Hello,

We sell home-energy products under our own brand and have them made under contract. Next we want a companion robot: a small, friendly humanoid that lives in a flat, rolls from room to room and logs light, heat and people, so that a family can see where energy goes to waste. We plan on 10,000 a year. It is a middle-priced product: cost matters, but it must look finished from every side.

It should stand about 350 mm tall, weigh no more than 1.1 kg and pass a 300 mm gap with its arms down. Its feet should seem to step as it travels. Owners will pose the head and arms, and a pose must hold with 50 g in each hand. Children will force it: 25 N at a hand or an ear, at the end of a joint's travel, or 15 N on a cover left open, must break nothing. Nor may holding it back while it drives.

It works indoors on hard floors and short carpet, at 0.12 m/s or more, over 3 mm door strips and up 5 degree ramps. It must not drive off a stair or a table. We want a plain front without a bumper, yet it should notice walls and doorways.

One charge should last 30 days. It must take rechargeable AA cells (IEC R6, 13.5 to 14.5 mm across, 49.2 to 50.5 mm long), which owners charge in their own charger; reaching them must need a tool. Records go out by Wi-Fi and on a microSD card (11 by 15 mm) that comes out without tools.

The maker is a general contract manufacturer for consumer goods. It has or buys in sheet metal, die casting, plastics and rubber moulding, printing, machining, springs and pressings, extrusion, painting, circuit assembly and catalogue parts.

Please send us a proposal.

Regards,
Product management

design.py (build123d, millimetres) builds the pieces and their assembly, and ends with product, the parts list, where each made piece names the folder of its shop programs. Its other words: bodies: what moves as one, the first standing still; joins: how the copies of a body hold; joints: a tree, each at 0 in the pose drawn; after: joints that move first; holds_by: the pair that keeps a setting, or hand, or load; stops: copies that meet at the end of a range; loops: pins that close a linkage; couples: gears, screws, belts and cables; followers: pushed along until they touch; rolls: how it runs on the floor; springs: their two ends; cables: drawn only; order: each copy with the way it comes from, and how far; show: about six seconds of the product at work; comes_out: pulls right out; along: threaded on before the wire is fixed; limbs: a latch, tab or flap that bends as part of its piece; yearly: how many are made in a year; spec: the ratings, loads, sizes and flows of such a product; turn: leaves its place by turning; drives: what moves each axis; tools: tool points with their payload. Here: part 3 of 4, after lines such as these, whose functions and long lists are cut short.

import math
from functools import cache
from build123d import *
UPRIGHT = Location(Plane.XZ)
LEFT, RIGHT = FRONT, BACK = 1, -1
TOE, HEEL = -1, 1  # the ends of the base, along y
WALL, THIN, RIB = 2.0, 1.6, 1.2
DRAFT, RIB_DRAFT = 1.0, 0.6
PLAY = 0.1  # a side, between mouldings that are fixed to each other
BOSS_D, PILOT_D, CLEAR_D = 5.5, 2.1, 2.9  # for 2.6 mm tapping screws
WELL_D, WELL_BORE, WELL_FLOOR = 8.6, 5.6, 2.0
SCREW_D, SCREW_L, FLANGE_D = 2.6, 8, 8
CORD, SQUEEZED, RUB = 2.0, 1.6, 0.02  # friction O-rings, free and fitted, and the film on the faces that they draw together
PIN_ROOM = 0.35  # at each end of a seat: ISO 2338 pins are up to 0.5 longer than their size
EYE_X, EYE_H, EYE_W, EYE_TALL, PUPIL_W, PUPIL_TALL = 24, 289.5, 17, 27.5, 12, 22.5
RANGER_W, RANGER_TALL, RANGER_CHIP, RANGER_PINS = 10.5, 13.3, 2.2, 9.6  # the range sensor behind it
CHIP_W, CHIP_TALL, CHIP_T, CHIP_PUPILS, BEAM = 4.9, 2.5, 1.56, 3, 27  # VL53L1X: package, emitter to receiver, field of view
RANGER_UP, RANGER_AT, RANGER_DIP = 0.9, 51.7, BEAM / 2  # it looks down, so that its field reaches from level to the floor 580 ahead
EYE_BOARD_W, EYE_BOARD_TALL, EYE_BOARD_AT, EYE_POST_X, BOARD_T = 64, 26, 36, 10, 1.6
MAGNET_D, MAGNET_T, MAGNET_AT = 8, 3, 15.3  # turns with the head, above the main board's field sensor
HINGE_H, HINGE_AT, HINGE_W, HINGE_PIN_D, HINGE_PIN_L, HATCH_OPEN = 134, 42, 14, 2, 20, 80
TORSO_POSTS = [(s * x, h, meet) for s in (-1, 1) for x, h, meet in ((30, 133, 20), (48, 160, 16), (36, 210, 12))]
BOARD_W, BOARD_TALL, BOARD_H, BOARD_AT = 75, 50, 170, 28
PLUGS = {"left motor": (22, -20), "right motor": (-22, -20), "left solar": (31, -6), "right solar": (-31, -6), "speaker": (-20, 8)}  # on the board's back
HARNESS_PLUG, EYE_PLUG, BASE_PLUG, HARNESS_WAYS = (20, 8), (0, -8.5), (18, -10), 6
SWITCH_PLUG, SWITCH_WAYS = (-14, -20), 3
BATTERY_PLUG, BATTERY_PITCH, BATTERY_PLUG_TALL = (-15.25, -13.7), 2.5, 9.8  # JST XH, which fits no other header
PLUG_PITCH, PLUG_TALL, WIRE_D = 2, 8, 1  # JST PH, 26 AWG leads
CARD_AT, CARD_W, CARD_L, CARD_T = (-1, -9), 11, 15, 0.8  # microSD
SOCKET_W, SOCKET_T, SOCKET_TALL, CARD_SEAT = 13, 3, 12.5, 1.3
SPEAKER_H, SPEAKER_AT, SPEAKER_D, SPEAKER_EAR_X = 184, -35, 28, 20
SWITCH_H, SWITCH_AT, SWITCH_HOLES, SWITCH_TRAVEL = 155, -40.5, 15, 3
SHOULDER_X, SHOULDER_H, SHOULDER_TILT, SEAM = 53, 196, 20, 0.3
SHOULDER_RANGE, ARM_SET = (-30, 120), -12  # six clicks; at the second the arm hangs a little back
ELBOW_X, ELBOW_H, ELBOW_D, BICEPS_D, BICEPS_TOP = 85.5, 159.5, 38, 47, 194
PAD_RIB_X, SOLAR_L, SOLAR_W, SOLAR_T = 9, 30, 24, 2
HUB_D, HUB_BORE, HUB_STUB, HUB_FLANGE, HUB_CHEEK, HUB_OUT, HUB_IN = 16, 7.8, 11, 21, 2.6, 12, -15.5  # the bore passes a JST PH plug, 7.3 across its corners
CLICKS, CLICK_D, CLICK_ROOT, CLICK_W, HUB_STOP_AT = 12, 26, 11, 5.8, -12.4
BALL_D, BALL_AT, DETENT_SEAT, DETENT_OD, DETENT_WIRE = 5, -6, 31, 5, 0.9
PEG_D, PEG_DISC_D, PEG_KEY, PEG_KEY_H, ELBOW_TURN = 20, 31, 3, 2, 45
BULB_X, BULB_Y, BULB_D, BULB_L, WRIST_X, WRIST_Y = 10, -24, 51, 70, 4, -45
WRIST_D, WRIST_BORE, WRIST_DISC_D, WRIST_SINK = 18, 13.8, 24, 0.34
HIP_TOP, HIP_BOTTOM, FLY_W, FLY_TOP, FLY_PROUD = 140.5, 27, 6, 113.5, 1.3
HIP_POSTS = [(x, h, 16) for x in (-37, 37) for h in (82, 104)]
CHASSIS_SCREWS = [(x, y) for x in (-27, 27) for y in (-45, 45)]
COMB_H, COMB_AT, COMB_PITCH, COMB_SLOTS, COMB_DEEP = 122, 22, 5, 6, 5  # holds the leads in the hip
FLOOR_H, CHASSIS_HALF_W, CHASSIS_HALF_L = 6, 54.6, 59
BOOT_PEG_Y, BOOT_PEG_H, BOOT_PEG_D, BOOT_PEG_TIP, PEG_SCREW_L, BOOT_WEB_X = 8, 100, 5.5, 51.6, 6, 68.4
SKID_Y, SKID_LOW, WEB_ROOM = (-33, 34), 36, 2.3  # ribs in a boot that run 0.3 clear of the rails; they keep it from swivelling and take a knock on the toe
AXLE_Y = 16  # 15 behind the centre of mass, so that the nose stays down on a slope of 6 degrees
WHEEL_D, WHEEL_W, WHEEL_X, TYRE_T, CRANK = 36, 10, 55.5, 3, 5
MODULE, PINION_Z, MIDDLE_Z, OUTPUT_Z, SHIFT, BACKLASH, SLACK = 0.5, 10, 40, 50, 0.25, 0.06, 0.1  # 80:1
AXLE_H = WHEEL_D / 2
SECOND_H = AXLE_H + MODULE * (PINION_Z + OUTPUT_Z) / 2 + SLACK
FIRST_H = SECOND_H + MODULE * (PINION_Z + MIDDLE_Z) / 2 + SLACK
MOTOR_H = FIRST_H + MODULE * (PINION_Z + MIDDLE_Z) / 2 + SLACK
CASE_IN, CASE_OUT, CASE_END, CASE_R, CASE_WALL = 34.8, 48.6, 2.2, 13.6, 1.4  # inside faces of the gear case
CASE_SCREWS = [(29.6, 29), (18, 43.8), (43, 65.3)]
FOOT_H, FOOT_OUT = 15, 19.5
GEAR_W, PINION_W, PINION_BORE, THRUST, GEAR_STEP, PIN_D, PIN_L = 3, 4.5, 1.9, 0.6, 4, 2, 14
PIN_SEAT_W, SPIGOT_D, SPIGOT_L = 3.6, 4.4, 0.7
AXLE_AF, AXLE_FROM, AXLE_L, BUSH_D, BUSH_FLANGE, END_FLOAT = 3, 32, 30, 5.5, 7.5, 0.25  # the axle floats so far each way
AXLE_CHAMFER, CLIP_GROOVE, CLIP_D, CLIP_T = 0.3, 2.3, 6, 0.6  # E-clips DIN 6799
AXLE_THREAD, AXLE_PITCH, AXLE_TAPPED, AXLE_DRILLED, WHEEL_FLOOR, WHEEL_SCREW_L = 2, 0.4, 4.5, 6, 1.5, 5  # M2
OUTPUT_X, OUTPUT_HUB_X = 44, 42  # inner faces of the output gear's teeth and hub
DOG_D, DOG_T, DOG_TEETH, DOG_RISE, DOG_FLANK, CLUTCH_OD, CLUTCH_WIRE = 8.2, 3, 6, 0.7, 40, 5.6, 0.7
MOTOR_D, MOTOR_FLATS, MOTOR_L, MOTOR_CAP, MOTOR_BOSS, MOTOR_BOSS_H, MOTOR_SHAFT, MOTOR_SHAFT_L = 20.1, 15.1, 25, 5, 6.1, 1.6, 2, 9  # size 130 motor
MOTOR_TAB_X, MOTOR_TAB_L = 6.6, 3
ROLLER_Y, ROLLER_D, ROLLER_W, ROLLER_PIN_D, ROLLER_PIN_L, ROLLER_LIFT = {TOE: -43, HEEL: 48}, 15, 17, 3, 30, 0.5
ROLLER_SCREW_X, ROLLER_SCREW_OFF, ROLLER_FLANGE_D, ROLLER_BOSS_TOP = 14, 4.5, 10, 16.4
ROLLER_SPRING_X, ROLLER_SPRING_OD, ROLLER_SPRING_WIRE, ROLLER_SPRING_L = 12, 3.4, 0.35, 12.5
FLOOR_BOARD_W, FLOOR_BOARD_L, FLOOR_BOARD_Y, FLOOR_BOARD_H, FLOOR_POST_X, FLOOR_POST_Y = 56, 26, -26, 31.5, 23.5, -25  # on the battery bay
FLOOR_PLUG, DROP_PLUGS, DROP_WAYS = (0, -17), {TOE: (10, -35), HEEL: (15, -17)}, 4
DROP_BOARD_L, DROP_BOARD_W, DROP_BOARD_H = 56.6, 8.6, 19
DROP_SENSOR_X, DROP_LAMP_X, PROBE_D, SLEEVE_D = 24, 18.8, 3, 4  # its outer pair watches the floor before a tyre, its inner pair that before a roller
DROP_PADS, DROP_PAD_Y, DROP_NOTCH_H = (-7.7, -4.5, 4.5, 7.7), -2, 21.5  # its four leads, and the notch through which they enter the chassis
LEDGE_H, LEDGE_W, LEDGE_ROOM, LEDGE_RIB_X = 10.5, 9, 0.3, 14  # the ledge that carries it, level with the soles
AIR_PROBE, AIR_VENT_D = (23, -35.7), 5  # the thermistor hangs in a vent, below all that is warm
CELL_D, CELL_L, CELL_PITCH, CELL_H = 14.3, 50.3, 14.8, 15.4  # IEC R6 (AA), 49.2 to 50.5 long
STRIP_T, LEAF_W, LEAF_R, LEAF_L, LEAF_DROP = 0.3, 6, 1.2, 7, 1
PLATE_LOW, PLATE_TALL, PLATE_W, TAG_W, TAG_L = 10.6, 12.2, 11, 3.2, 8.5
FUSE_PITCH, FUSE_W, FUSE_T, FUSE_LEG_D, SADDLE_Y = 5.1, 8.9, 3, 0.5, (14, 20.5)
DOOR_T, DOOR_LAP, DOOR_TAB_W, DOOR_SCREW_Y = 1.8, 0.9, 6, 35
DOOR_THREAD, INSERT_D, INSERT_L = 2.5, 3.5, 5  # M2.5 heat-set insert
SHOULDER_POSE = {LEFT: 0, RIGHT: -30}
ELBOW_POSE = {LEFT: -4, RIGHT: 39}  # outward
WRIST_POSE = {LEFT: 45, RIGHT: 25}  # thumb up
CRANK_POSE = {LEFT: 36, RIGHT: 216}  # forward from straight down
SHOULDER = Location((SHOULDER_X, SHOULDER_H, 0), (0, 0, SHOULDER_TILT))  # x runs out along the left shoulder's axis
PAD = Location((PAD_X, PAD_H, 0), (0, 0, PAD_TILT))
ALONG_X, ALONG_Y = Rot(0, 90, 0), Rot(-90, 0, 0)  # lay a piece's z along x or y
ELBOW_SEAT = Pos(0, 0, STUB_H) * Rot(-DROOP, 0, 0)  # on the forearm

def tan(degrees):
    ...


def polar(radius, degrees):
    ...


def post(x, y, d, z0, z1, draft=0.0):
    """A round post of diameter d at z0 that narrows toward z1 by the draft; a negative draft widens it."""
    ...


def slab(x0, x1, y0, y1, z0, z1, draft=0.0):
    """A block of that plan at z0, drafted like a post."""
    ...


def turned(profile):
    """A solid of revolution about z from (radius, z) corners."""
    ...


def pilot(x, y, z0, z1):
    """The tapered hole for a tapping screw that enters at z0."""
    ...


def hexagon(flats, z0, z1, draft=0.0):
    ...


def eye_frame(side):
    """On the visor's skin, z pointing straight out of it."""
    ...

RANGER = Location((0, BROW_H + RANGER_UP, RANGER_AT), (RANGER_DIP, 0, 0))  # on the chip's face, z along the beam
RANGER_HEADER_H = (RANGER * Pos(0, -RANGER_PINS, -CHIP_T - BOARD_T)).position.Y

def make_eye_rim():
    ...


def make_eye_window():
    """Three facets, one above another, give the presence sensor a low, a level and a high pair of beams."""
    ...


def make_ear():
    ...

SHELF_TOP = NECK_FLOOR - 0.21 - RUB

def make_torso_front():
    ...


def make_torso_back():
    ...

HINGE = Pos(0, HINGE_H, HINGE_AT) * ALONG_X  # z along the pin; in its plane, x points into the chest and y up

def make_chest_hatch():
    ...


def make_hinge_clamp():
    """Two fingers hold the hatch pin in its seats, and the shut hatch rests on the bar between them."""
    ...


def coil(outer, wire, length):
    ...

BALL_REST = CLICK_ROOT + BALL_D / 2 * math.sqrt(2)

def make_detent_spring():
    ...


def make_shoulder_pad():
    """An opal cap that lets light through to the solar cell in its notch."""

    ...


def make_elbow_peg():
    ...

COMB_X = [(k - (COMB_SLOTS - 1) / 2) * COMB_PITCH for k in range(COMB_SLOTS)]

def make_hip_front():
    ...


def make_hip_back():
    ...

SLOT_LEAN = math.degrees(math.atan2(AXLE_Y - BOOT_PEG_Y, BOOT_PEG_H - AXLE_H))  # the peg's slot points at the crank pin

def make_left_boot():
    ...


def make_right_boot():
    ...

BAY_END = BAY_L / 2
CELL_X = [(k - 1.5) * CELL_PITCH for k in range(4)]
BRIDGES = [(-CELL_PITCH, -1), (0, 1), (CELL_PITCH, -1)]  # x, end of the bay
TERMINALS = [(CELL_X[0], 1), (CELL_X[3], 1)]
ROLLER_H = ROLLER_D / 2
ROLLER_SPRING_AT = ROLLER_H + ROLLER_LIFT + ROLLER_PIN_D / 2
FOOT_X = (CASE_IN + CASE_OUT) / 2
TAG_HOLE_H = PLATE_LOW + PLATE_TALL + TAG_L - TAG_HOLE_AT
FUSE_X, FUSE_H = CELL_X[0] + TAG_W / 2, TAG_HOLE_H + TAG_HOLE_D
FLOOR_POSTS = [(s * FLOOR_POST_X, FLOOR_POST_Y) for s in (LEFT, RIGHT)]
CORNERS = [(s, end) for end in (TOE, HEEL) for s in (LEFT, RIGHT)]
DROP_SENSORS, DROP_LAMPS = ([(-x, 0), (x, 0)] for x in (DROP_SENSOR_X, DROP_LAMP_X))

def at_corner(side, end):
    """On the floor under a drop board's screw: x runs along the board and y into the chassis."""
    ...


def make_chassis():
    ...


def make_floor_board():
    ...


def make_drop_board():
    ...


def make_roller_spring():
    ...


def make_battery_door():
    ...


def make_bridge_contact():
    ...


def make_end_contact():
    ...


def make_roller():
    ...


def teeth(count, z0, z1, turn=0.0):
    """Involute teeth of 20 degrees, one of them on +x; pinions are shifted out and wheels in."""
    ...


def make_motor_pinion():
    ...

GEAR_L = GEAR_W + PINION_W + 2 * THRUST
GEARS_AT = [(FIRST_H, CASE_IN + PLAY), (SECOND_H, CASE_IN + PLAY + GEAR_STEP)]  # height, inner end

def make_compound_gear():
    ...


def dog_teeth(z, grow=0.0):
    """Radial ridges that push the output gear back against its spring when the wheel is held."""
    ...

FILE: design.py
CLIPS_AT = (CASE_IN + END_FLOAT + 1, CASE_OUT + CASE_END + END_FLOAT + 0.15)  # spring, output gear and dog lie between two clips, so the case takes no thrust
CLUTCH_FROM, CLUTCH_FACE = CLIPS_AT[0] + CLIP_T, CASE_OUT - END_FLOAT - DOG_T
OUTPUT_WEB, DOG_L = CLUTCH_FACE - OUTPUT_X, CLIPS_AT[1] - CLUTCH_FACE


def make_output_gear():
    """z runs inward from the clutch face. It is the clutch's sliding half: its round bore carries no torque, so it cannot bind on the axle."""
    hub = CLUTCH_FACE - OUTPUT_HUB_X
    with BuildPart() as gear:
        add(teeth(OUTPUT_Z, OUTPUT_WEB - GEAR_W, OUTPUT_WEB, 180 / OUTPUT_Z))
        add(post(0, 0, MODULE * OUTPUT_Z - 4.5, 0, -GEAR_W), mode=Mode.SUBTRACT)
        add(post(0, 0, DOG_D, 0, hub))
        add(post(0, 0, AXLE_CORNER + 0.15, -1, hub + 1), mode=Mode.SUBTRACT)
        add(dog_teeth(0, 0.05), mode=Mode.SUBTRACT)
    return gear.part


def make_clutch_dog():
    """z runs inward. It is pressed onto the hexagon, and its shank is the axle's outer journal."""
    with BuildPart() as dog:
        add(turned([(0, 0), (BUSH_D / 2 - 0.3, 0), (BUSH_D / 2, 0.3), (BUSH_D / 2, DOG_L - DOG_T), (DOG_D / 2, DOG_L - DOG_T), (DOG_D / 2, DOG_L), (0, DOG_L)]))
        add(dog_teeth(DOG_L))
        add(hexagon(AXLE_AF - 0.06, -1, DOG_L + 1), mode=Mode.SUBTRACT)
        add(Pos(0, 0, DOG_L) * lead_in(0).mirror(Plane.XY), mode=Mode.SUBTRACT)
    return dog.part


def make_clutch_spring():
    return coil(CLUTCH_OD, CLUTCH_WIRE, OUTPUT_HUB_X - CLUTCH_FROM)


def lead_in(z):
    """The chamfer at the mouth of a hexagon hole."""
    return post(0, 0, AXLE_AF + 1, z, z + 0.8, 45)


def make_axle_bush():
    end = 1 + END_FLOAT + CASE_END + 0.2
    with BuildPart() as bush:
        add(turned([(0, 0), (BUSH_FLANGE / 2, 0), (BUSH_FLANGE / 2, 1), (BUSH_D / 2, 1), (BUSH_D / 2, end - 0.3), (BUSH_D / 2 - 0.3, end), (0, end)]))
        add(hexagon(AXLE_AF - 0.06, -1, end + 1), mode=Mode.SUBTRACT)
        add(lead_in(0), mode=Mode.SUBTRACT)
    return bush.part


GROOVE_W = CLIP_T + 0.05
GROOVES = [x - AXLE_FROM - (GROOVE_W - CLIP_T) / 2 for x in CLIPS_AT]
TAP_DRILL, AXLE_CORNER = AXLE_THREAD - AXLE_PITCH, AXLE_AF / math.cos(math.radians(30))


def make_axle():
    """Hexagon bar with two clip grooves; its outer end is tapped for the wheel's screw."""
    end, drilled = AXLE_CORNER / 2 - AXLE_CHAMFER, AXLE_L - AXLE_DRILLED
    with BuildPart() as axle:
        add(hexagon(AXLE_AF, 0, AXLE_L))
        add(turned([(0, 0), (end, 0), (end + 1, 1), (end + 1, AXLE_L - 1), (end, AXLE_L), (0, AXLE_L)]), mode=Mode.INTERSECT)
        add([turned([(CLIP_GROOVE / 2, z), (CLIP_D, z), (CLIP_D, z + GROOVE_W), (CLIP_GROOVE / 2, z + GROOVE_W)]) for z in GROOVES], mode=Mode.SUBTRACT)
        add(turned([(0, AXLE_L), (TAP_DRILL / 2, AXLE_L), (TAP_DRILL / 2, drilled), (0, drilled - TAP_DRILL / 2 * tan(31))]), mode=Mode.SUBTRACT)
        add(post(0, 0, AXLE_THREAD, AXLE_L, AXLE_L - AXLE_TAPPED), mode=Mode.SUBTRACT)
    return axle.part


MOTOR_FACE = CASE_IN - CASE_END


def case_body(wall):
    """Half the gear case, z across its parting; wall is how far it stands outside the room of the gears and the motor."""
    end = CASE_END if wall else 0
    small = CASE_R - MODULE * (OUTPUT_Z - MIDDLE_Z) / 2
    with BuildPart() as case:
        with BuildSketch(Plane.YZ.offset(CASE_IN - 4)):
            for h, radius in ((AXLE_H, CASE_R), (FIRST_H, small), (MOTOR_H - 3, 6.5)):
                with Locations((h, 0)):
                    Circle(radius + wall)
            low, high = CASE_R + wall - 0.03, small + wall - 0.03
            Polygon((AXLE_H + 0.8, -low), (FIRST_H + 0.8, -high), (FIRST_H + 0.8, high), (AXLE_H + 0.8, low), align=None)
        extrude(amount=CASE_OUT - CASE_IN + 8)
        add(slab(CASE_IN - end, CASE_OUT + end, -10, 90, 0, 30, RIB_DRAFT), mode=Mode.INTERSECT)
        with BuildPart(mode=Mode.PRIVATE) as cradle:
            add(Pos(0, MOTOR_H) * ALONG_X * post(0, 0, MOTOR_D + 0.1 + 2 * wall, 0, CASE_IN))
            add(slab(MOTOR_FACE - MOTOR_L - 0.25 - wall, MOTOR_FACE + (1 if wall else 0.1), 30, 90, 0, MOTOR_FLATS / 2 + 0.02 + wall, RIB_DRAFT), mode=Mode.INTERSECT)
        if wall:
            add(Pos(0, MOTOR_H) * ALONG_X * post(0, 0, MOTOR_D + 0.1 + 2 * wall, MOTOR_FACE, CASE_IN) & slab(20, CASE_IN - 0.5, 30, 90, 0, MOTOR_FLATS / 2 + 0.02 + wall, RIB_DRAFT))
        add(cradle.part)
    return case.part


def gear_cover(side):
    """Both covers have the same half seats; one has the screw bosses, the other the clearance holes and two spigots that locate it."""
    foot = FOOT_OUT + FLANGE_D / 2 - 1
    pins = [(h, x + (GEAR_L - PIN_L) / 2 - PIN_ROOM, x + (GEAR_L + PIN_L) / 2 + PIN_ROOM) for h, x in GEARS_AT]

    def seat(h, d, x0, x1):
        return Pos(0, h) * ALONG_X * post(0, 0, d, x0, x1)

    with BuildPart() as cover:
        add(case_body(CASE_WALL))
        add([post(x, h, BOSS_D + 1, 0, SCREW_L + 0.4 if side == FRONT else WALL, DRAFT) for x, h in CASE_SCREWS])
        add(slab(FOOT_X - 5, FOOT_X + 5, FOOT_H + 0.1, FOOT_H + WALL - 0.1, foot, 10, -RIB_DRAFT))
        add([seat(h, PIN_D + 2 * CASE_WALL, x0 - 1, x1 + 1) & slab(0, 60, 0, 90, 0, 10) for h, x0, x1 in pins])  # close the pins' seats
        add(case_body(0), mode=Mode.SUBTRACT)
        for (h, x), reach in zip(GEARS_AT, (11.6, 12.8)):  # ribs carry each pin close beside its gear, and keep the gear in its plane
            for face, wall, way in ((x - PLAY, CASE_IN, -1), (x + GEAR_L + 2 * PLAY, CASE_OUT, 1)):
                if abs(wall - face) > PLAY:
                    add(slab(face, face + way * CASE_WALL, h - PIN_SEAT_W / 2, h + PIN_SEAT_W / 2, 0, reach, -RIB_DRAFT))
                if abs(wall - face) > CASE_WALL:
                    add(slab(face + way, wall + way * 0.5, h - RIB / 2, h + RIB / 2, 0, reach, -RIB_DRAFT))
        add([seat(h, PIN_D + 0.02, x0, x1) for h, x0, x1 in pins], mode=Mode.SUBTRACT)
        if side == FRONT:
            add([post(x, h, SPIGOT_D + PLAY, 0, SPIGOT_L + PLAY) for x, h in CASE_SCREWS[::2]], mode=Mode.SUBTRACT)
        else:
            add([post(x, h, SPIGOT_D, 0, -SPIGOT_L, 5 * DRAFT) for x, h in CASE_SCREWS[::2]])
        add(seat(AXLE_H, BUSH_D + 0.2, MOTOR_FACE - 1, CASE_OUT + CASE_END + 1), mode=Mode.SUBTRACT)
        add(seat(MOTOR_H, MOTOR_BOSS + 0.06, 0, CASE_IN + 1), mode=Mode.SUBTRACT)
        add([seat(MOTOR_H + way * MOTOR_TAB_X, 3, 0, 10) for way in (1, -1)], mode=Mode.SUBTRACT)
        add([pilot(x, h, -0.5, SCREW_L - 1) if side == FRONT else post(x, h, CLEAR_D, -1, WALL + 1) for x, h in CASE_SCREWS], mode=Mode.SUBTRACT)
        with BuildSketch(Plane.XZ.offset(-FOOT_H + 1)):  # fork for the screw to the chassis
            with Locations((FOOT_X, FOOT_OUT + 3)):
                SlotCenterToCenter(6, CLEAR_D, rotation=90)
        extrude(amount=-WALL - 2, mode=Mode.SUBTRACT)
        if side == BACK:
            mirror(about=Plane.XY, mode=Mode.REPLACE)
    return cover.part


def make_gear_case():
    return gear_cover(FRONT)


def make_gear_lid():
    return gear_cover(BACK)


CRANK_TIP = BOOT_WEB_X + WEB_ROOM / 2 - WHEEL_X
WHEEL_SOCKET = AXLE_FROM + AXLE_L - WHEEL_X


def make_wheel():
    """z runs outward; the crank pin that carries the boot stands on +x."""
    rim, hub, inner = WHEEL_D / 2 - TYRE_T, 3.5, CLIPS_AT[1] + CLIP_T + 0.3 - WHEEL_X
    with BuildPart() as wheel:
        add(turned([(0, inner), (hub, inner), (hub + 0.15, WHEEL_W - WALL), (rim - THIN - 0.1, WHEEL_W - WALL), (rim - THIN, 0), (rim - 0.4, 0), (rim - 0.05, 0.5), (rim + 0.05, WHEEL_W - 1.2), (rim + 1.5, WHEEL_W - 1.2), (rim + 1.5, WHEEL_W), (0, WHEEL_W)]))
        add(post(CRANK, 0, BOSS_D, CRANK_TIP - SCREW_L - 2.2, WHEEL_W, -DRAFT))
        add(post(CRANK, 0, BOOT_PEG_D + 2.5, WHEEL_W - 1, CRANK_TIP - WEB_ROOM, DRAFT))
        add(post(CRANK, 0, BOOT_PEG_D, CRANK_TIP, WHEEL_W, -RIB_DRAFT))
        add(pilot(CRANK, 0, CRANK_TIP + 0.5, CRANK_TIP - SCREW_L - 0.7), mode=Mode.SUBTRACT)
        add(hexagon(AXLE_AF + 0.22, inner, WHEEL_SOCKET, 0.52), mode=Mode.SUBTRACT)  # slips onto the axle; the flats drive it and a screw keeps it on
        add([post(0, 0, AXLE_THREAD + 0.3, WHEEL_SOCKET - 1, WHEEL_W), post(0, 0, 2 * AXLE_THREAD + 0.2, WHEEL_SOCKET + WHEEL_FLOOR, CRANK_TIP)], mode=Mode.SUBTRACT)
        add(lead_in(inner), mode=Mode.SUBTRACT)
    return wheel.part


def make_tyre():
    """Stretched 3% over the rim, and captive between the wheel's flange and the chassis."""
    bore, out = WHEEL_D / 2 - TYRE_T - 0.5, WHEEL_D / 2
    with BuildPart() as tyre:
        add(turned([(bore, 0), (out, 0), (out, WHEEL_W - 1.2), (bore, WHEEL_W - 1.2)]))
        fillet(tyre.edges().filter_by(GeomType.CIRCLE).group_by(SortBy.RADIUS)[-1], 1.2)
    return tyre.part


# ---------------------------------------------------------------- bought parts


def screw(d=SCREW_D, length=SCREW_L, head=4.9, flange=0.0):
    """A pan-head tapping screw with a cross recess; the origin is under its head."""
    high, r = 0.83 * d + bool(flange) * 0.2, d / 2
    collar = [(flange / 2, 0), (flange / 2, 0.6), (head / 2, 0.6)] if flange else [(head / 2, 0)]
    with BuildPart() as solid:
        add(turned([(0, -length), (0.1 * d, -length), (r, 0.8 * d - length), (r, 0), *collar, (head / 2, 0.58 * high), (head / 3, high), (0, high)]))
        with BuildSketch(Plane.XY.offset(high)):
            Rectangle(head / 2, 0.6)
            Rectangle(0.6, head / 2)
        extrude(amount=-high / 2, mode=Mode.SUBTRACT)
    return solid.part


def machine_screw(d, length):
    """ISO 7045; the origin is under its head."""
    with BuildPart() as solid:
        add(turned([(0, -length), (0.38 * d, -length), (d / 2, 0.12 * d - length), (d / 2, 0), (d, 0), (d, 0.36 * d), (0.6 * d, 0.82 * d), (0, 0.82 * d)]))
        with BuildSketch(Plane.XY.offset(0.82 * d)):
            Rectangle(d, 0.5)
            Rectangle(0.5, d)
        extrude(amount=-0.4 * d, mode=Mode.SUBTRACT)
    return solid.part


def make_door_insert():
    return turned([(DOOR_THREAD / 2, 0), (INSERT_D / 2, 0), (INSERT_D / 2, -INSERT_L), (DOOR_THREAD / 2, -INSERT_L)])


def make_axle_clip():
    with BuildPart() as clip:
        with BuildSketch():
            Circle(CLIP_D / 2)
            Circle(CLIP_GROOVE / 2, mode=Mode.SUBTRACT)
            Rectangle(CLIP_D, 0.9 * CLIP_GROOVE, align=(Align.MIN, Align.CENTER), mode=Mode.SUBTRACT)
        extrude(amount=CLIP_T)
    return clip.part


def make_fuse():
    """The leg on the z axis is bent to lie across the tip of the plus contact's tag."""
    with BuildPart() as fuse:
        with BuildLine(Plane.XZ) as leg:
            FilletPolyline((0, 7), (0, 0), (-TAG_W, 0), radius=FUSE_LEG_D)
        with BuildSketch(Plane.XY.offset(7)):
            Circle(FUSE_LEG_D / 2)
        sweep(path=leg.line)
        add(post(FUSE_PITCH, 0, FUSE_LEG_D, 0, 7))
        with BuildSketch(Plane.XZ):
            with Locations((FUSE_PITCH / 2, 11.6)):
                RectangleRounded(FUSE_W, 13.2, 2)
        extrude(amount=FUSE_T / 2, both=True)
    return fuse.part


def make_air_probe():
    """A bead on a spacer, from the floor board down into its vent."""
    reach, r = FLOOR_BOARD_H - FLOOR_H - 0.3, PROBE_D / 2
    with BuildPart() as part:
        add(turned([(0, 0), (SLEEVE_D / 2, 0), (SLEEVE_D / 2, reach - 4.3), (r, reach - 4.3), (r, reach), (0, reach)]))
        fillet(part.edges().filter_by(GeomType.CIRCLE).sort_by(Axis.Z)[-1], r - 0.2)
    return part.part

def sleeved():
    """A 3 mm lamp or sensor in a black sleeve that reaches to its tip, so that only the floor can light the sensor."""
    reach, r = DROP_BOARD_H - LEDGE_H - 0.1, PROBE_D / 2
    with BuildPart() as part:
        add(turned([(0, 0), (SLEEVE_D / 2, 0), (SLEEVE_D / 2, reach), (r, reach), (r, reach - r - 0.2), (0, reach - r - 0.2)]))
        add(Pos(0, 0, reach - r - 0.2) * Solid.make_sphere(r - 0.1, angle1=0))
    return part.part


def make_range_sensor():
    """As it stands in the head: the pins of its header are set to the angle of the beam."""
    with BuildPart() as module:
        add(slab(-5.08, 5.08, RANGER_HEADER_H - 1.27, RANGER_HEADER_H + 1.27, EYE_BOARD_AT, RANGER_AT))
        add(RANGER * slab(-9, 9, -20, 9, -CHIP_T - BOARD_T / 2, 9), mode=Mode.SUBTRACT)
        add(RANGER * slab(-RANGER_W / 2, RANGER_W / 2, RANGER_CHIP - RANGER_TALL, RANGER_CHIP, -CHIP_T - BOARD_T, -CHIP_T))
        add(RANGER * slab(-CHIP_W / 2, CHIP_W / 2, -CHIP_TALL / 2, CHIP_TALL / 2, -CHIP_T, 0))
    return module.part


def make_motor_capacitor():
    half = MOTOR_TAB_X + 0.6
    return turned([(0, -half), (0.25, -half), (0.25, -2), (1.2, -1.5), (1.2, 1.5), (0.25, 2), (0.25, half), (0, half)])


def make_magnet():
    r = MAGNET_D / 2
    return turned([(0, 0), (r - 0.15, 0), (r, 0.2), (r, MAGNET_T - 0.2), (r - 0.15, MAGNET_T), (0, MAGNET_T)])


def dowel(d, length):
    return turned([(0, 0), (0.4 * d, 0), (d / 2, 0.1 * d), (d / 2, length - 0.1 * d), (0.4 * d, length), (0, length)])


def o_ring(bore):
    return Solid.make_torus((bore + CORD) / 2, CORD / 2)


def make_cell():
    r = CELL_D / 2
    return turned([(0, 0), (r - 0.4, 0), (r, 0.5), (r, CELL_L - 1.7), (r - 0.4, CELL_L - 1.2), (2.55, CELL_L - 1.2), (2.55, CELL_L), (0, CELL_L)])


def make_motor_can():
    with BuildPart() as motor:
        for less, top, length in ((0, 0, MOTOR_L - MOTOR_CAP), (1, MOTOR_CAP - MOTOR_L, MOTOR_CAP)):
            with BuildSketch(Plane.XY.offset(top)):
                Circle((MOTOR_D - less) / 2)
                Rectangle(MOTOR_D + 1, MOTOR_FLATS - less, mode=Mode.INTERSECT)
            extrude(amount=-length)
        fillet(motor.faces().sort_by(Axis.Z)[-1].edges(), 0.9)
        add(post(0, 0, MOTOR_BOSS, -MOTOR_L - MOTOR_TAB_L / 2, MOTOR_BOSS_H))
        add(post(0, 0, MOTOR_SHAFT + 0.04, -MOTOR_BOSS_H - 1, MOTOR_BOSS_H), mode=Mode.SUBTRACT)
        add([slab(x - 0.2, x + 0.2, -1, 1, -MOTOR_L, -MOTOR_L - MOTOR_TAB_L) for x in (-MOTOR_TAB_X, MOTOR_TAB_X)])
    return motor.part


def make_motor_shaft():
    """Ordered with a straight knurl, which bites into the pinion."""
    with BuildPart() as shaft:
        add(turned([(0, -MOTOR_BOSS_H - 0.9), (MOTOR_SHAFT / 2, -MOTOR_BOSS_H - 0.9), (MOTOR_SHAFT / 2, MOTOR_SHAFT_L - 0.2), (MOTOR_SHAFT / 2 - 0.2, MOTOR_SHAFT_L), (0, MOTOR_SHAFT_L)]))
        with BuildSketch(Plane.XY.offset(MOTOR_BOSS_H + 1.9)):
            with PolarLocations(MOTOR_SHAFT / 2 - 0.12, 12):
                Polygon((0, 0), (0.2, -0.2), (0.2, 0.2), align=None)
        extrude(amount=MOTOR_SHAFT_L, mode=Mode.SUBTRACT)
    return shaft.part


SPEAKER_RIM_T = 1.2


def make_speaker():
    """The rim's front lies on z = 0 and the magnet points to +z."""
    r = SPEAKER_D / 2
    with BuildPart() as speaker:
        add(turned([(0, 0.9), (4.5, 2.2), (r - 2, 0.7), (r - 2, 0), (r, 0), (r, SPEAKER_RIM_T), (r - 2.2, SPEAKER_RIM_T), (r - 3.2, 3.2), (6.5, 3.2), (6.5, 5), (0, 5)]))
        add(slab(-3, 3, -10.4, -7.2, 3, 3.9))  # terminals
    return speaker.part


def make_solar_cell():
    """With the header on its back."""
    with BuildPart() as cell:
        add(slab(-SOLAR_L / 2, SOLAR_L / 2, -SOLAR_W / 2, SOLAR_W / 2, 0, SOLAR_T))
        fillet(cell.edges().filter_by(Axis.Z), 1)
        add(Rot(0, 180, 90) * plug(2))
    return cell.part


def plug(ways):
    """A JST PH header with its plug in it, standing on z = 0; the slot in its side keys the plug."""
    half = (ways - 1) * PLUG_PITCH / 2 + 1.95
    with BuildPart() as pair:
        add(slab(-half, half, -1.7, 2.8, 0, 6))
        add(slab(-half + 1.3, half - 1.3, -1.7, -1.3, 1.8, 6), mode=Mode.SUBTRACT)
        add(slab(-half + 0.1, half - 0.1, -1.3, 2.4, 6, PLUG_TALL))
    return pair.part


def make_battery_plug():
    """A JST XH header with its plug in it, standing on z = 0; the slot in its side keys the plug."""
    half = BATTERY_PITCH / 2 + 2.45
    with BuildPart() as pair:
        add(slab(-half, half, -2.35, 3.4, 0, 7))
        add(slab(-half + 1.7, half - 1.7, -2.35, -1.6, 2, 7), mode=Mode.SUBTRACT)
        add(slab(-half + 0.1, half - 0.1, -1.5, 2.6, 7, BATTERY_PLUG_TALL))
    return pair.part


def make_card_socket():
    """Upright socket: the card stands square to the board and draws out through the hatch."""
    with BuildPart() as socket:
        add(slab(-SOCKET_W / 2, SOCKET_W / 2, -SOCKET_T / 2, SOCKET_T / 2, 0, SOCKET_TALL))
        add(slab(-CARD_W / 2 - 0.02, CARD_W / 2 + 0.02, -CARD_T / 2 - 0.02, CARD_T / 2 + 0.02, CARD_SEAT, SOCKET_TALL), mode=Mode.SUBTRACT)
    return socket.part


def make_memory_card():
    with BuildPart() as card:
        with BuildSketch():
            Polygon((-CARD_W / 2, 0), (-CARD_W / 2, -CARD_L), (CARD_W / 2, -CARD_L), (CARD_W / 2, -6.4), (CARD_W / 2 - 1.3, -5.1), (CARD_W / 2 - 1.3, 0), align=None)
        extrude(amount=CARD_T)
    return card.part


def make_switch_body():
    """Its mounting plate lies on z = 0; the lever points to -z."""
    with BuildPart() as switch:
        with BuildSketch():
            RectangleRounded(SWITCH_HOLES + 4.6, 5.7, 1)
            with GridLocations(SWITCH_HOLES, 0, 2, 1):
                Circle(1.2, mode=Mode.SUBTRACT)
        extrude(amount=0.5)
        add(slab(-5.2, 5.2, -2.85, 2.85, 0, 5))
        add([slab(x - 0.75, x + 0.75, -0.2, 0.2, 5, 8.5) for x in (-3, 0, 3)])
        add(slab(-SWITCH_TRAVEL / 2 - 1.5, SWITCH_TRAVEL / 2 + 1.5, -1.55, 1.55, 0, 2), mode=Mode.SUBTRACT)
    return switch.part


def make_switch_lever():
    return slab(-1.5, 1.5, -1.5, 1.5, 1.95, -11)


# ---------------------------------------------------------------- where everything stands

SIDES = (LEFT, RIGHT)
NAME = {LEFT: "left", RIGHT: "right"}
TURN_OVER = Rot(180, 0, 0)


def about(point, axis, angle):
    return Pos(point) * Location((0, 0, 0), axis, angle) * Pos(-Vector(point))


def shoulder_pivot(side):
    """The shoulder's centre, and the axis about which the arm rises."""
    x, z = polar(1, SHOULDER_TILT)
    return Vector(side * SHOULDER_X, 0, SHOULDER_H), Vector(-x, 0, -side * z)


def swing(side):
    return about(*shoulder_pivot(side), SHOULDER_POSE[side] + ARM_SET)


def handed(side, left):
    """Where a piece that serves both sides stands: as on the left, or turned half round the robot."""
    return left if side == LEFT else Rot(0, 0, 180) * left


def at_hub(side):
    """z runs out along the shoulder's axis."""
    return about(*shoulder_pivot(side), SHOULDER_POSE[side]) * handed(side, UPRIGHT * SHOULDER * ALONG_X)


def at_detent(side, depth):
    return UPRIGHT * Pos(side * (SHOULDER * Pos(BALL_AT, 0)).position.X, (SHOULDER * Pos(BALL_AT, 0)).position.Y, depth)


def at_pad(side):
    return swing(side) * handed(side, UPRIGHT * PAD * ALONG_Y)


def at_elbow(side):
    return swing(side) * Pos(side * ELBOW_X, 0, ELBOW_H) * Rot(0, 0, side * ELBOW_POSE[side])


def at_forearm(side):
    return at_elbow(side) * ELBOW_SEAT.inverse()


def at_hand(side):
    return at_forearm(side) * Pos(side * WRIST_X, WRIST_Y + WRIST_SINK, 0) * Rot(0, -side * WRIST_POSE[side], 0)


def at_gearbox(side):
    return Pos(0, AXLE_Y, 0) * handed(side, UPRIGHT)


def on_shaft(side, height, x, turn=0.0):
    """On one of a gearbox's shafts: z runs outward and x points straight down, or so far forward of it."""
    return Pos(0, AXLE_Y, 0) * handed(side, Pos(x, 0, height) * ALONG_X * Rot(0, 0, -side * turn))


def on_axle(side, x):
    return on_shaft(side, AXLE_H, x, CRANK_POSE[side])


def crank_pin(side):
    return (on_axle(side, BOOT_WEB_X) * Pos(CRANK, 0, 0)).position


def at_boot(side):
    """A boot hangs on its crank pin, and its slot runs on the hip's peg."""
    pin = crank_pin(side)
    lean = math.degrees(math.atan2(pin.Y - BOOT_PEG_Y, BOOT_PEG_H - pin.Z)) - SLOT_LEAN
    return Pos(0, pin.Y, pin.Z) * Rot(lean, 0, 0) * Pos(0, -AXLE_Y, -AXLE_H)


def at_contact(x, end):
    return Pos(x, end * BAY_END, PLATE_LOW) * Rot(0, 0, 90 - 90 * end) * UPRIGHT


def roller_axis(end):
    return Pos(0, ROLLER_Y[end], ROLLER_H + ROLLER_LIFT * (end == HEEL)) * ALONG_X


def at_plug(spot):
    return UPRIGHT * Pos(spot[0], BOARD_H + spot[1], BOARD_AT - BOARD_T) * Rot(0, 180, 0)


AT_FUSE = Pos(FUSE_X, BAY_END - STRIP_T - FUSE_LEG_D / 2 - RUB, FUSE_H) * UPRIGHT
AT_FLOOR_BOARD = Pos(0, FLOOR_BOARD_Y, FLOOR_BOARD_H + BOARD_T) * Rot(0, 180, 0)
AT_CARD = UPRIGHT * Pos(CARD_AT[0], BOARD_H + CARD_AT[1], BOARD_AT)
AT_EYE_PLUG = UPRIGHT * Pos(EYE_PLUG[0], EYE_H + EYE_PLUG[1], EYE_BOARD_AT - BOARD_T) * Rot(0, 180, 0)


def over_floor_board(x, y):
    return Pos(x, y, FLOOR_BOARD_H + BOARD_T)


def drop_plug_spot(side, end):
    return side * DROP_PLUGS[end][0], DROP_PLUGS[end][1]


def at_drop_board(side, end):
    """The board lies parts down."""
    return at_corner(side, end) * Pos(0, 0, DROP_BOARD_H + BOARD_T) * Rot(0, 180, 0)


def at_roller_spring(side):
    return Pos(side * ROLLER_SPRING_X, ROLLER_Y[HEEL], ROLLER_SPRING_AT)


def in_wells(spots):
    return [Pos(x, y, meet - WELL_FLOOR) * TURN_OVER for x, y, meet in spots]


# ---------------------------------------------------------------- what the product's lists share

OUT, AHEAD, BEHIND, UP, DOWN = Vector(1, 0, 0), Vector(0, -1, 0), Vector(0, 1, 0), Vector(0, 0, 1), Vector(0, 0, -1)
WHITE = "white plastic"


def xyz(vector):
    return [round(c, 5) for c in Vector(vector)]


def spot(place, *point):
    return (place * Pos(*point)).position


def way(place, *direction):
    return spot(place, *direction) - place.position


def made(name, material="ABS", finish=WHITE, **words):
    return {name: {"folder": name.lower().replace(" ", "_"), "material": material, "finish": finish, **words}}


def bought(names, what, **words):
    return {name: {"bought": what, **words} for name in names}


def flange_screws(names, length, flange=FLANGE_D):
    thread = {"male": True, "d": SCREW_D, "pitch": -1.17, "from": [0, 0, 0], "to": [0, 0, -length]}
    return bought([f"{name} screw" for name in names], f"flange-head tapping screw {SCREW_D} x {length}, flange {flange}", material="steel", finish="zinc steel", grams=0.7 if flange == FLANGE_D else 0.85, threads=[thread])


def copies(name, first, last=0):
    return [f"{name}-{k}" for k in range(first, max(first, last) + 1)]


def own(name, side, count=1):
    """The copies that belong to one side; the left ones come first."""
    return copies(name, 1, count) if side == LEFT else copies(name, count + 1, 2 * count)


def one(name, side):
    return own(name, side)[0]


def sided(name, side):
    return f"{NAME[side].title()} {name}-1"


def put(names, direction=None, travel=20):
    step = {"put": [names] if isinstance(names, str) else names}
    return step if direction is None else {**step, "from": xyz(direction), "travel": travel}


def hinge(name, on, moves, place, axis=(0, 0, 1), **words):
    return {"name": name, "type": "hinge", "on": on, "moves": moves, "at": xyz(place.position), "axis": xyz(way(place, *axis)), **words}


def side_bodies(s):
    n = NAME[s]
    return {
        f"{n} wheel": [one(name, s) for name in ("Wheel", "Tyre", "Axle", "Axle bush", "Output gear", "Clutch dog", "Clutch spring", "Wheel screw", "Crank screw")] + own("Axle clip", s, 2),  # the output gear turns on the axle while the clutch slips
        f"{n} first gear": own("Compound gear", s, 2)[:1],
        f"{n} second gear": own("Compound gear", s, 2)[1:],
        f"{n} rotor": [one("Motor shaft", s), one("Motor pinion", s)],
        f"{n} boot": [sided("boot", s)],
        f"{n} arm": [sided("arm front", s), sided("arm back", s), sided("shoulder hub", s), one("Shoulder pad", s), one("Solar cell", s), *own("Arm screw", s, 2)],
        f"{n} detent": [one("Detent ball", s)],
        f"{n} forearm": [sided("forearm top", s), sided("forearm bottom", s), one("Elbow peg", s), one("Elbow ring", s), one("Elbow screw", s), *own("Forearm screw", s, 2)],
        f"{n} hand": [sided("palm", s), sided("hand back", s), one("Hand screw", s), one("Wrist ring", s)],
    }


def shoulder_range(side):
    return [end - SHOULDER_POSE[side] for end in SHOULDER_RANGE]


def elbow_range(side):
    return [-ELBOW_TURN - ELBOW_POSE[side], ELBOW_TURN - ELBOW_POSE[side]]


def side_joints(s):
    n = NAME[s]
    pivot, axis = shoulder_pivot(s)
    return [
        hinge(f"{n} wheel", "frame", f"{n} wheel", Pos(s * FOOT_X, AXLE_Y, AXLE_H), OUT),
        hinge(f"{n} second gear", "frame", f"{n} second gear", Pos(s * FOOT_X, AXLE_Y, SECOND_H), OUT),
        hinge(f"{n} first gear", "frame", f"{n} first gear", Pos(s * FOOT_X, AXLE_Y, FIRST_H), OUT),
        hinge(f"{n} rotor", "frame", f"{n} rotor", Pos(s * MOTOR_FACE, AXLE_Y, MOTOR_H), OUT),
        hinge(f"{n} boot", f"{n} wheel", f"{n} boot", Pos(crank_pin(s)), OUT),
        hinge(f"{n} shoulder", "frame", f"{n} arm", Pos(pivot), axis, range=shoulder_range(s), after={f"{n} elbow": 30 - ELBOW_POSE[s]}, holds_by=[one("Detent ball", s), sided("shoulder hub", s)]),  # at the top click a hand that is turned in meets the visor
        {"name": f"{n} detent", "type": "slide", "on": "frame", "moves": f"{n} detent", "at": xyz(at_detent(s, BALL_REST).position), "axis": xyz(AHEAD), "range": [0, CLICK_D / 2 + BALL_D / 2 - BALL_REST]},
        hinge(f"{n} elbow", f"{n} arm", f"{n} forearm", at_elbow(s), (0, 0, s), range=elbow_range(s), after={f"{n} shoulder": 90 - SHOULDER_POSE[s]}, holds_by=[one("Elbow ring", s), sided("arm front", s)]),  # a hanging arm's hand meets the body first
        hinge(f"{n} wrist", f"{n} forearm", f"{n} hand", at_hand(s), (0, -s, 0), holds_by=[one("Wrist ring", s), sided("forearm top", s)]),
    ]


def side_couples(s):
    n = NAME[s]
    first, second = own("Compound gear", s, 2)
    return [
        {"follows": f"{n} second gear", "drive": f"{n} wheel", "ratio": -OUTPUT_Z / PINION_Z, "between": [second, one("Output gear", s)]},
        {"follows": f"{n} first gear", "drive": f"{n} second gear", "ratio": -MIDDLE_Z / PINION_Z, "between": [first, second]},
        {"follows": f"{n} rotor", "drive": f"{n} first gear", "ratio": -MIDDLE_Z / PINION_Z, "between": [one("Motor pinion", s), first]},
    ]


def lead(colour, *stops):
    return {"d": WIRE_D, "finish": f"{colour} plastic", "through": [[body, xyz(point), xyz(Vector(direction).normalized())] for body, point, direction in stops]}


def into_plug(name, pole):
    """The last stop of a lead; pole 1 is the plug's way at +x."""
    return "frame", spot(at_plug(PLUGS[name]), -pole * PLUG_PITCH / 2, 0, PLUG_TALL), AHEAD


def through_comb(slot):
    return "frame", (COMB_X[slot], COMB_AT + COMB_DEEP - WIRE_D, COMB_H), UP


def battery_leads():
    plus, minus = spot(AT_FUSE, FUSE_PITCH, (FUSE_LEG_D + WIRE_D) / 2, 1), Vector(CELL_X[3], BAY_END - STRIP_T - WIRE_D / 2, TAG_HOLE_H)
    live, ground = (("frame", spot(at_plug(BATTERY_PLUG), way * BATTERY_PITCH / 2, 0, BATTERY_PLUG_TALL), AHEAD) for way in (1, -1))
    return [
        lead("red", ("frame", plus, UP), ("frame", (-9, AXLE_Y + 14, MOTOR_H), UP), through_comb(2), ("frame", (-8, 10, HIP_TOP + 4), (-0.4, -1, 0.5)), live),
        lead("black", ("frame", minus, UP), ("frame", (12, AXLE_Y + 14, MOTOR_H), UP), through_comb(3), ("frame", (-5, 10, HIP_TOP + 4), (-0.4, -1, 0.5)), ground),
    ]


def slack(x, top, low):
    """A loop that hangs into the hip, so that the back comes 80 off before its plugs are pulled."""
    return ("frame", (x, 18, top), DOWN), ("frame", (x, 7, low), AHEAD), ("frame", (x - 3, -4, top - 4), UP)


def back_leads():
    leads = []
    for pole, colour in ((1, "red"), (-1, "black")):
        terminal = "frame", spot(UPRIGHT, pole * 2, SPEAKER_H - 8.8, SPEAKER_AT + 3.9), AHEAD
        leads.append(lead(colour, terminal, *slack(1 + 0.6 * pole, SPEAKER_H - 24, SPEAKER_H - 66), into_plug("speaker", pole)))
        tag = "frame", spot(UPRIGHT, 1.5 + 1.5 * pole, SWITCH_H, SWITCH_AT + 8.5), AHEAD
        leads.append(lead("red", tag, *slack(7 + 0.6 * pole, SWITCH_H - 13, SWITCH_H - 58), ("frame", spot(at_plug(SWITCH_PLUG), -pole * PLUG_PITCH, 0, PLUG_TALL), AHEAD)))
    return leads


def side_leads(s):
    n, leads = NAME[s], []
    for pole, colour in ((1, "red"), (-1, "black")):
        tab = spot(on_shaft(s, MOTOR_H, MOTOR_FACE), -pole * MOTOR_TAB_X, 0, 0.4 - MOTOR_L - MOTOR_TAB_L) + BEHIND
        slot = (4 if s == LEFT else 0) + (pole > 0)
        rise = [("frame", (s * (4.6 - pole), AXLE_Y + 11 - pole, MOTOR_H + 18), UP), through_comb(slot), ("frame", (COMB_X[slot] + s * 6, 10, HIP_TOP + 4), (s * 0.3, -1, 0.3))]
        leads.append(lead(colour, ("frame", tab, BEHIND), *rise, into_plug(f"{n} motor", pole)))
        hub = about(*shoulder_pivot(s), SHOULDER_POSE[s]) * handed(s, UPRIGHT * SHOULDER)
        across = pole * 0.6
        leads.append(lead(colour, (f"{n} arm", spot(at_pad(s), 0, pole * PLUG_PITCH / 2, -PLUG_TALL), way(at_pad(s), 0, 0, -1)), (f"{n} arm", spot(hub, HUB_OUT + 4, 0, across), way(hub, -1, 0, 0)), ("frame", spot(hub, HUB_IN - 1, 0, across), way(hub, -1, 0, 0)), ("frame", (s * 28 + pole, -4, BOARD_H + 6), DOWN), into_plug(f"{n} solar", pole)))
    return leads


HARNESS_COLOURS = ("red", "black", "blue", "yellow", "green", "white")


def harness():
    """From the eye board down through the neck to the main board: supply, ground, I2C, presence and lamps."""
    leads = []
    for k, colour in enumerate(HARNESS_COLOURS):
        x = (k - (HARNESS_WAYS - 1) / 2) * PLUG_PITCH
        head = [("head", spot(AT_EYE_PLUG, -x, 0, PLUG_TALL), BEHIND), ("head", (0.6 * x, 6, EYE_H - 36), DOWN)]
        body = [("frame", (0.6 * x, 0, SHELF_TOP), DOWN), ("frame", (0.6 * x + 6, 4, SHELF_TOP - 18), (0.5, 0, -1)), ("frame", spot(at_plug(HARNESS_PLUG), -x, 0, PLUG_TALL), AHEAD)]
        leads.append(lead(colour, *head, *body))
    return leads


def floor_harness():
    """From the floor board up the front of the hip to the main board: supply, ground, an I2C bus of its own, the drop lamps' line and air temperature."""
    leads = []
    for k, colour in enumerate(HARNESS_COLOURS):
        x = (k - (HARNESS_WAYS - 1) / 2) * PLUG_PITCH
        rise = [("frame", (-0.6 * x, -20, 70), UP), ("frame", (BASE_PLUG[0] - 6, -8 + 0.6 * x, HIP_TOP), UP)]
        leads.append(lead(colour, ("frame", spot(over_floor_board(*FLOOR_PLUG), -x, 0, PLUG_TALL), UP), *rise, ("frame", spot(at_plug(BASE_PLUG), -x, 0, PLUG_TALL), AHEAD)))
    return leads


def drop_leads(s, end):
    """From a drop board through the notch beside it to the floor board: a sensor, supply, the lamps' return and the other sensor."""
    leads, place, (plug_x, plug_y) = [], at_corner(s, end), drop_plug_spot(s, end)
    for k, (x, colour) in enumerate(zip(DROP_PADS, ("blue", "red", "black", "green"))):
        lane = k - (DROP_WAYS - 1) / 2
        stops = [(spot(at_drop_board(s, end), x, DROP_PAD_Y, 0), UP), (spot(place, -0.8 * x, DROP_BOARD_W / 2 + 1.5, HIP_BOTTOM - 2), way(place, 0, 1, 0))]
        if end == TOE:
            stops += [((s * 33, -35 + 1.2 * lane, 35), (-0.4 * s, 0, 1)), ((plug_x + s * 10, plug_y + 1.2 * lane, 49), -OUT * s)]
        else:  # under the motor
            stops += [((s * 31 + 1.2 * lane, 34.5, 33), (-s, -0.7, 0.7)), ((s * 23 + 1.2 * lane, 22, 37), AHEAD), ((s * 21 + 1.2 * lane, 4, 37), AHEAD), ((plug_x + s - 1.2 * lane, plug_y + 7, 49), AHEAD)]
        stops.append((spot(over_floor_board(plug_x, plug_y), -lane * PLUG_PITCH, 0, PLUG_TALL), DOWN))
        leads.append(lead(colour, *[("frame", *stop) for stop in stops]))
    return leads


def gearbox_steps(s):
    """The case lies open side up. Each shaft is laid into its half seats in turn, below the gear that overlaps it."""
    n, out = NAME[s], OUT * s
    motor = [put([one("Motor", s), one("Motor shaft", s)]), put(one("Motor pinion", s), out, 10), put(one("Motor capacitor", s), -out, 10)]
    clips = [put(clip, way(on_axle(s, 0), -1, 0, 0), 8) for clip in own("Axle clip", s, 2)]
    axle = [put(one("Axle", s)), clips[0], *[put(one(name, s), out, 30) for name in ("Clutch spring", "Output gear", "Clutch dog")], clips[1], put(one("Axle bush", s), -out, 6)]
    first, second = ([put(gear), put(pin, out)] for gear, pin in zip(own("Compound gear", s, 2), own("Gear pin", s, 2)))
    shafts = {"axle": axle, "second gear": second, "first gear": first, "motor": motor}
    steps = [
        put(one("Gear case", s)),
        *[step for name, parts in shafts.items() for step in ({"group": f"{n} {name}", "steps": parts}, put(f"@{n} {name}", BEHIND * s, 30))],
        put(one("Gear lid", s), BEHIND * s, 30),
        put(own("Gearbox screw", s, 3), BEHIND * s),
        {"group": f"{n} road wheel", "steps": [put(one("Wheel", s)), put(one("Tyre", s), -out)]},
        put(f"@{n} road wheel", out),
        put(one("Wheel screw", s), out),
    ]
    return [{"group": f"{n} gearbox", "steps": steps}, put(f"@{n} gearbox", UP, 60), put(own("Foot screw", s, 2), UP)]


def arm_steps(s):
    n, behind = NAME[s], way(swing(s), *BEHIND)
    up_arm, under_forearm, under_hand = (way(place, 0, 0, z) for place, z in ((at_elbow(s), 1), (at_forearm(s), -1), (at_hand(s), -1)))
    hand = [put(sided("palm", s)), put(sided("hand back", s), under_hand), put(one("Hand screw", s), under_hand), put(one("Wrist ring", s), way(at_hand(s), 0, 1, 0), 10)]
    forearm = [
        put(sided("forearm top", s)),
        {"group": f"{n} peg", "steps": [put(one("Elbow peg", s)), put(one("Elbow ring", s), -up_arm, 10)]},
        put(f"@{n} peg", up_arm, 10),
        put(one("Elbow screw", s), -up_arm),
        {"group": f"{n} hand", "steps": hand},
        put(f"@{n} hand", under_forearm, 40),
        put(sided("forearm bottom", s), under_forearm, 40),
        put(own("Forearm screw", s, 2), under_forearm, 40),
    ]
    return [
        put(sided("arm front", s), -behind, 40),
        {"group": f"{n} pad", "steps": [put(one("Shoulder pad", s)), put(one("Solar cell", s), way(at_pad(s), 0, 0, -1))]},
        put(f"@{n} pad", behind, 55),  # the lead that hangs out of the hub is plugged into the cell
        {"group": f"{n} forearm", "steps": forearm},
        put(f"@{n} forearm", behind, 100),
        put(sided("arm back", s), behind, 40),
        put(own("Arm screw", s, 2), behind, 45),
    ]


def head_steps():
    eyes = [put(one(name, s), way(UPRIGHT * eye_frame(s), 0, 0, -1), 30) for s in SIDES for name in ("Eye rim", "Eye window")]
    face = [
        put("Visor-1"),
        *eyes,
        put("Face plate-1", BEHIND, 35),
        {"group": "eye board", "steps": [put("Eye board-1"), put("Harness plug-2", BEHIND), put("Range sensor-1", AHEAD), put("Range gasket-1", AHEAD, 10)]},
        put("@eye board", BEHIND),
        put(copies("Eye board screw", 1, 2), BEHIND),
    ]
    front = [put("Helmet front-1"), {"group": "face", "steps": face}, put("@face", BEHIND, 70), put(copies("Visor screw", 1, 4), BEHIND, 40)]
    return [
        {"group": "helmet front", "steps": front},
        put("@helmet front", AHEAD, 70),
        put(copies("Ear", 1, 2), BEHIND, 35),
        put("Helmet back-1", BEHIND, 70),
        put(copies("Helmet screw", 1, 4), BEHIND, 70),
    ]


def base_steps():
    drop_boards = [[put(f"Drop board-{k}"), put(copies("Drop sensor", 2 * k - 1, 2 * k) + copies("Drop lamp", 2 * k - 1, 2 * k), DOWN)] for k in range(1, len(CORNERS) + 1)]
    return [
        put("Chassis-1"),
        put("Door insert-1", DOWN, 10),
        put(copies("Bridge contact", 1, 3) + copies("End contact", 1, 2), DOWN, 30),
        put(copies("Roller spring", 1, 2), DOWN),
        *[step for k in (1, 2) for step in ({"group": f"roller {k}", "steps": [put(f"Roller-{k}"), put(f"Roller pin-{k}", OUT, 30)]}, put(f"@roller {k}", DOWN))],
        put(copies("Roller screw", 1, 4), DOWN),
        put("Fuse-1", UP),
        {"group": "floor board", "steps": [put("Floor board-1"), put("Air probe-1", DOWN), put(["Harness plug-4", *copies("Drop plug", 1, 4)], UP)]},
        put("@floor board", UP, 30),
        put(copies("Floor board screw", 1, 2), UP),
        *[step for k, steps in enumerate(drop_boards, 1) for step in ({"group": f"drop board {k}", "steps": steps}, put(f"@drop board {k}", UP, 30))],
        put(copies("Drop board screw", 1, 4), UP),
        *gearbox_steps(LEFT),
        *gearbox_steps(RIGHT),
        {"group": "hip", "steps": [put("Hip front-1"), put("Hip back-1", BEHIND, 40), put(copies("Hip screw", 1, 4), BEHIND, 60)]},
        put("@hip", UP, 60),
        put(copies("Chassis screw", 1, 4), DOWN, 30),
        *[step for s in SIDES for step in (put(sided("boot", s), OUT * s, 70), put([one("Crank screw", s), one("Peg screw", s)], OUT * s, 35))],
    ]


if __name__ == "__main__":
    tapping, long_tapping, small_tapping, flanged = screw(), screw(length=10), screw(2.2, 6.5, 4.2), screw(flange=FLANGE_D)

    ear, eye_rim, eye_window, pad, solar_cell = make_ear(), make_eye_rim(), make_eye_window(), make_shoulder_pad(), make_solar_cell()
    detent_spring, ball, peg = make_detent_spring(), Solid.make_sphere(BALL_D / 2), make_elbow_peg()
    elbow_ring, wrist_ring = o_ring(PEG_D), o_ring(WRIST_D)
    case, lid, can, shaft, pinion = make_gear_case(), make_gear_lid(), make_motor_can(), make_motor_shaft(), make_motor_pinion()
    gear, gear_pin, output, dog, clutch_spring = make_compound_gear(), dowel(PIN_D, PIN_L), make_output_gear(), make_clutch_dog(), make_clutch_spring()
    axle, bush, wheel, tyre, roller, roller_pin = make_axle(), make_axle_bush(), make_wheel(), make_tyre(), make_roller(), dowel(ROLLER_PIN_D, ROLLER_PIN_L)
    cell, bridge, terminal, two_way, six_way = make_cell(), make_bridge_contact(), make_end_contact(), plug(2), plug(HARNESS_WAYS)
    roller_spring, wide_flanged, drop_board, infrared, four_way = make_roller_spring(), screw(flange=ROLLER_FLANGE_D), make_drop_board(), sleeved(), plug(DROP_WAYS)
    clip, capacitor, wheel_screw, short_flanged = make_axle_clip(), make_motor_capacitor(), machine_screw(AXLE_THREAD, WHEEL_SCREW_L), screw(length=PEG_SCREW_L, flange=FLANGE_D)
    assembly = Compound(
        children=[
            Pos() * make_chassis(),  # Chassis-1
            Pos() * make_battery_door(),  # Battery door-1
            Pos(0, DOOR_SCREW_Y, FLOOR_H + DOOR_T) * TURN_OVER * make_door_insert(),  # Door insert-1
            Pos(0, DOOR_SCREW_Y, FLOOR_H) * TURN_OVER * machine_screw(DOOR_THREAD, 6),  # Door screw-1
            *[Pos(x, 0, CELL_H) * Rot(0, 0, 180 * k) * ALONG_Y * Pos(0, 0, -CELL_L / 2) * cell for k, x in enumerate(CELL_X)],  # Cell
            *[at_contact(*spot) * bridge for spot in BRIDGES],  # Bridge contact
            *[at_contact(*spot) * terminal for spot in TERMINALS],  # End contact
            AT_FUSE * make_fuse(),  # Fuse-1
            *[roller_axis(end) * roller for end in (TOE, HEEL)],  # Roller
            *[roller_axis(end) * Pos(0, 0, -ROLLER_PIN_L / 2) * roller_pin for end in (TOE, HEEL)],  # Roller pin
            *[Pos(s * ROLLER_SCREW_X, ROLLER_Y[end] - end * ROLLER_SCREW_OFF, FLOOR_H + ROLLER_LIFT * (end == HEEL)) * TURN_OVER * wide_flanged for s, end in CORNERS],  # Roller screw
            *[at_roller_spring(s) * roller_spring for s in SIDES],  # Roller spring
            AT_FLOOR_BOARD * make_floor_board(),  # Floor board-1
            *[over_floor_board(*place) * tapping for place in FLOOR_POSTS],  # Floor board screw
            Pos(*AIR_PROBE, FLOOR_BOARD_H) * TURN_OVER * make_air_probe(),  # Air probe-1
            *[over_floor_board(*drop_plug_spot(*corner)) * four_way for corner in CORNERS],  # Drop plug
            *[at_drop_board(*corner) * drop_board for corner in CORNERS],  # Drop board
            *[at_corner(*corner) * Pos(0, 0, DROP_BOARD_H + BOARD_T) * tapping for corner in CORNERS],  # Drop board screw
            *[at_drop_board(*corner) * Pos(x, y, BOARD_T) * infrared for corner in CORNERS for x, y in DROP_SENSORS],  # Drop sensor
            *[at_drop_board(*corner) * Pos(x, y, BOARD_T) * infrared for corner in CORNERS for x, y in DROP_LAMPS],  # Drop lamp
            *[at_gearbox(s) * case for s in SIDES],  # Gear case
            *[at_gearbox(s) * lid for s in SIDES],  # Gear lid
            *[at_gearbox(s) * Pos(x, h, -WALL) * TURN_OVER * tapping for s in SIDES for x, h in CASE_SCREWS],  # Gearbox screw
            *[Pos(s * FOOT_X, AXLE_Y + way * FOOT_OUT, FOOT_H + WALL) * flanged for s in SIDES for way in (1, -1)],  # Foot screw
            *[on_shaft(s, MOTOR_H, MOTOR_FACE) * can for s in SIDES],  # Motor
            *[on_shaft(s, MOTOR_H, MOTOR_FACE) * shaft for s in SIDES],  # Motor shaft
            *[on_shaft(s, MOTOR_H, MOTOR_FACE - MOTOR_L - MOTOR_TAB_L - 0.25) * ALONG_X * capacitor for s in SIDES],  # Motor capacitor
            *[on_shaft(s, MOTOR_H, CASE_IN + 0.3) * pinion for s in SIDES],  # Motor pinion
            *[on_shaft(s, h, x) * gear for s in SIDES for h, x in GEARS_AT],  # Compound gear
            *[on_shaft(s, h, x + (GEAR_L - PIN_L) / 2) * gear_pin for s in SIDES for h, x in GEARS_AT],  # Gear pin
            *[on_axle(s, CLUTCH_FACE) * TURN_OVER * output for s in SIDES],  # Output gear
            *[on_axle(s, CLIPS_AT[1]) * TURN_OVER * dog for s in SIDES],  # Clutch dog
            *[on_axle(s, CLUTCH_FROM) * clutch_spring for s in SIDES],  # Clutch spring
            *[on_axle(s, AXLE_FROM) * axle for s in SIDES],  # Axle
            *[on_axle(s, CLIPS_AT[0]) * TURN_OVER * bush for s in SIDES],  # Axle bush
            *[on_axle(s, x) * clip for s in SIDES for x in CLIPS_AT],  # Axle clip
            *[on_axle(s, WHEEL_X) * wheel for s in SIDES],  # Wheel
            *[on_axle(s, WHEEL_X) * tyre for s in SIDES],  # Tyre
            *[on_axle(s, WHEEL_X + WHEEL_SOCKET + WHEEL_FLOOR) * wheel_screw for s in SIDES],  # Wheel screw
            *[on_axle(s, WHEEL_X + CRANK_TIP) * Pos(CRANK, 0, 0) * flanged for s in SIDES],  # Crank screw
            UPRIGHT * make_hip_front(),  # Hip front-1
            UPRIGHT * make_hip_back(),  # Hip back-1
            *[UPRIGHT * place * tapping for place in in_wells(HIP_POSTS)],  # Hip screw
            *[Pos(x, y, HIP_BOTTOM - WELL_FLOOR) * TURN_OVER * tapping for x, y in CHASSIS_SCREWS],  # Chassis screw
            at_boot(LEFT) * make_left_boot(),  # Left boot-1
            at_boot(RIGHT) * make_right_boot(),  # Right boot-1
            *[Pos(0, BOOT_PEG_Y, 0) * handed(s, Pos(BOOT_PEG_TIP, 0, BOOT_PEG_H) * ALONG_X) * short_flanged for s in SIDES],  # Peg screw
            UPRIGHT * make_torso_front(),  # Torso front-1
            UPRIGHT * make_torso_back(),  # Torso back-1
            *[UPRIGHT * place * tapping for place in in_wells(TORSO_POSTS)],  # Torso screw
            UPRIGHT * make_chest_hatch(),  # Chest hatch-1
            UPRIGHT * HINGE * Pos(0, 0, -HINGE_PIN_L / 2) * dowel(HINGE_PIN_D, HINGE_PIN_L),  # Hatch pin-1
            UPRIGHT * make_hinge_clamp(),  # Hinge clamp-1
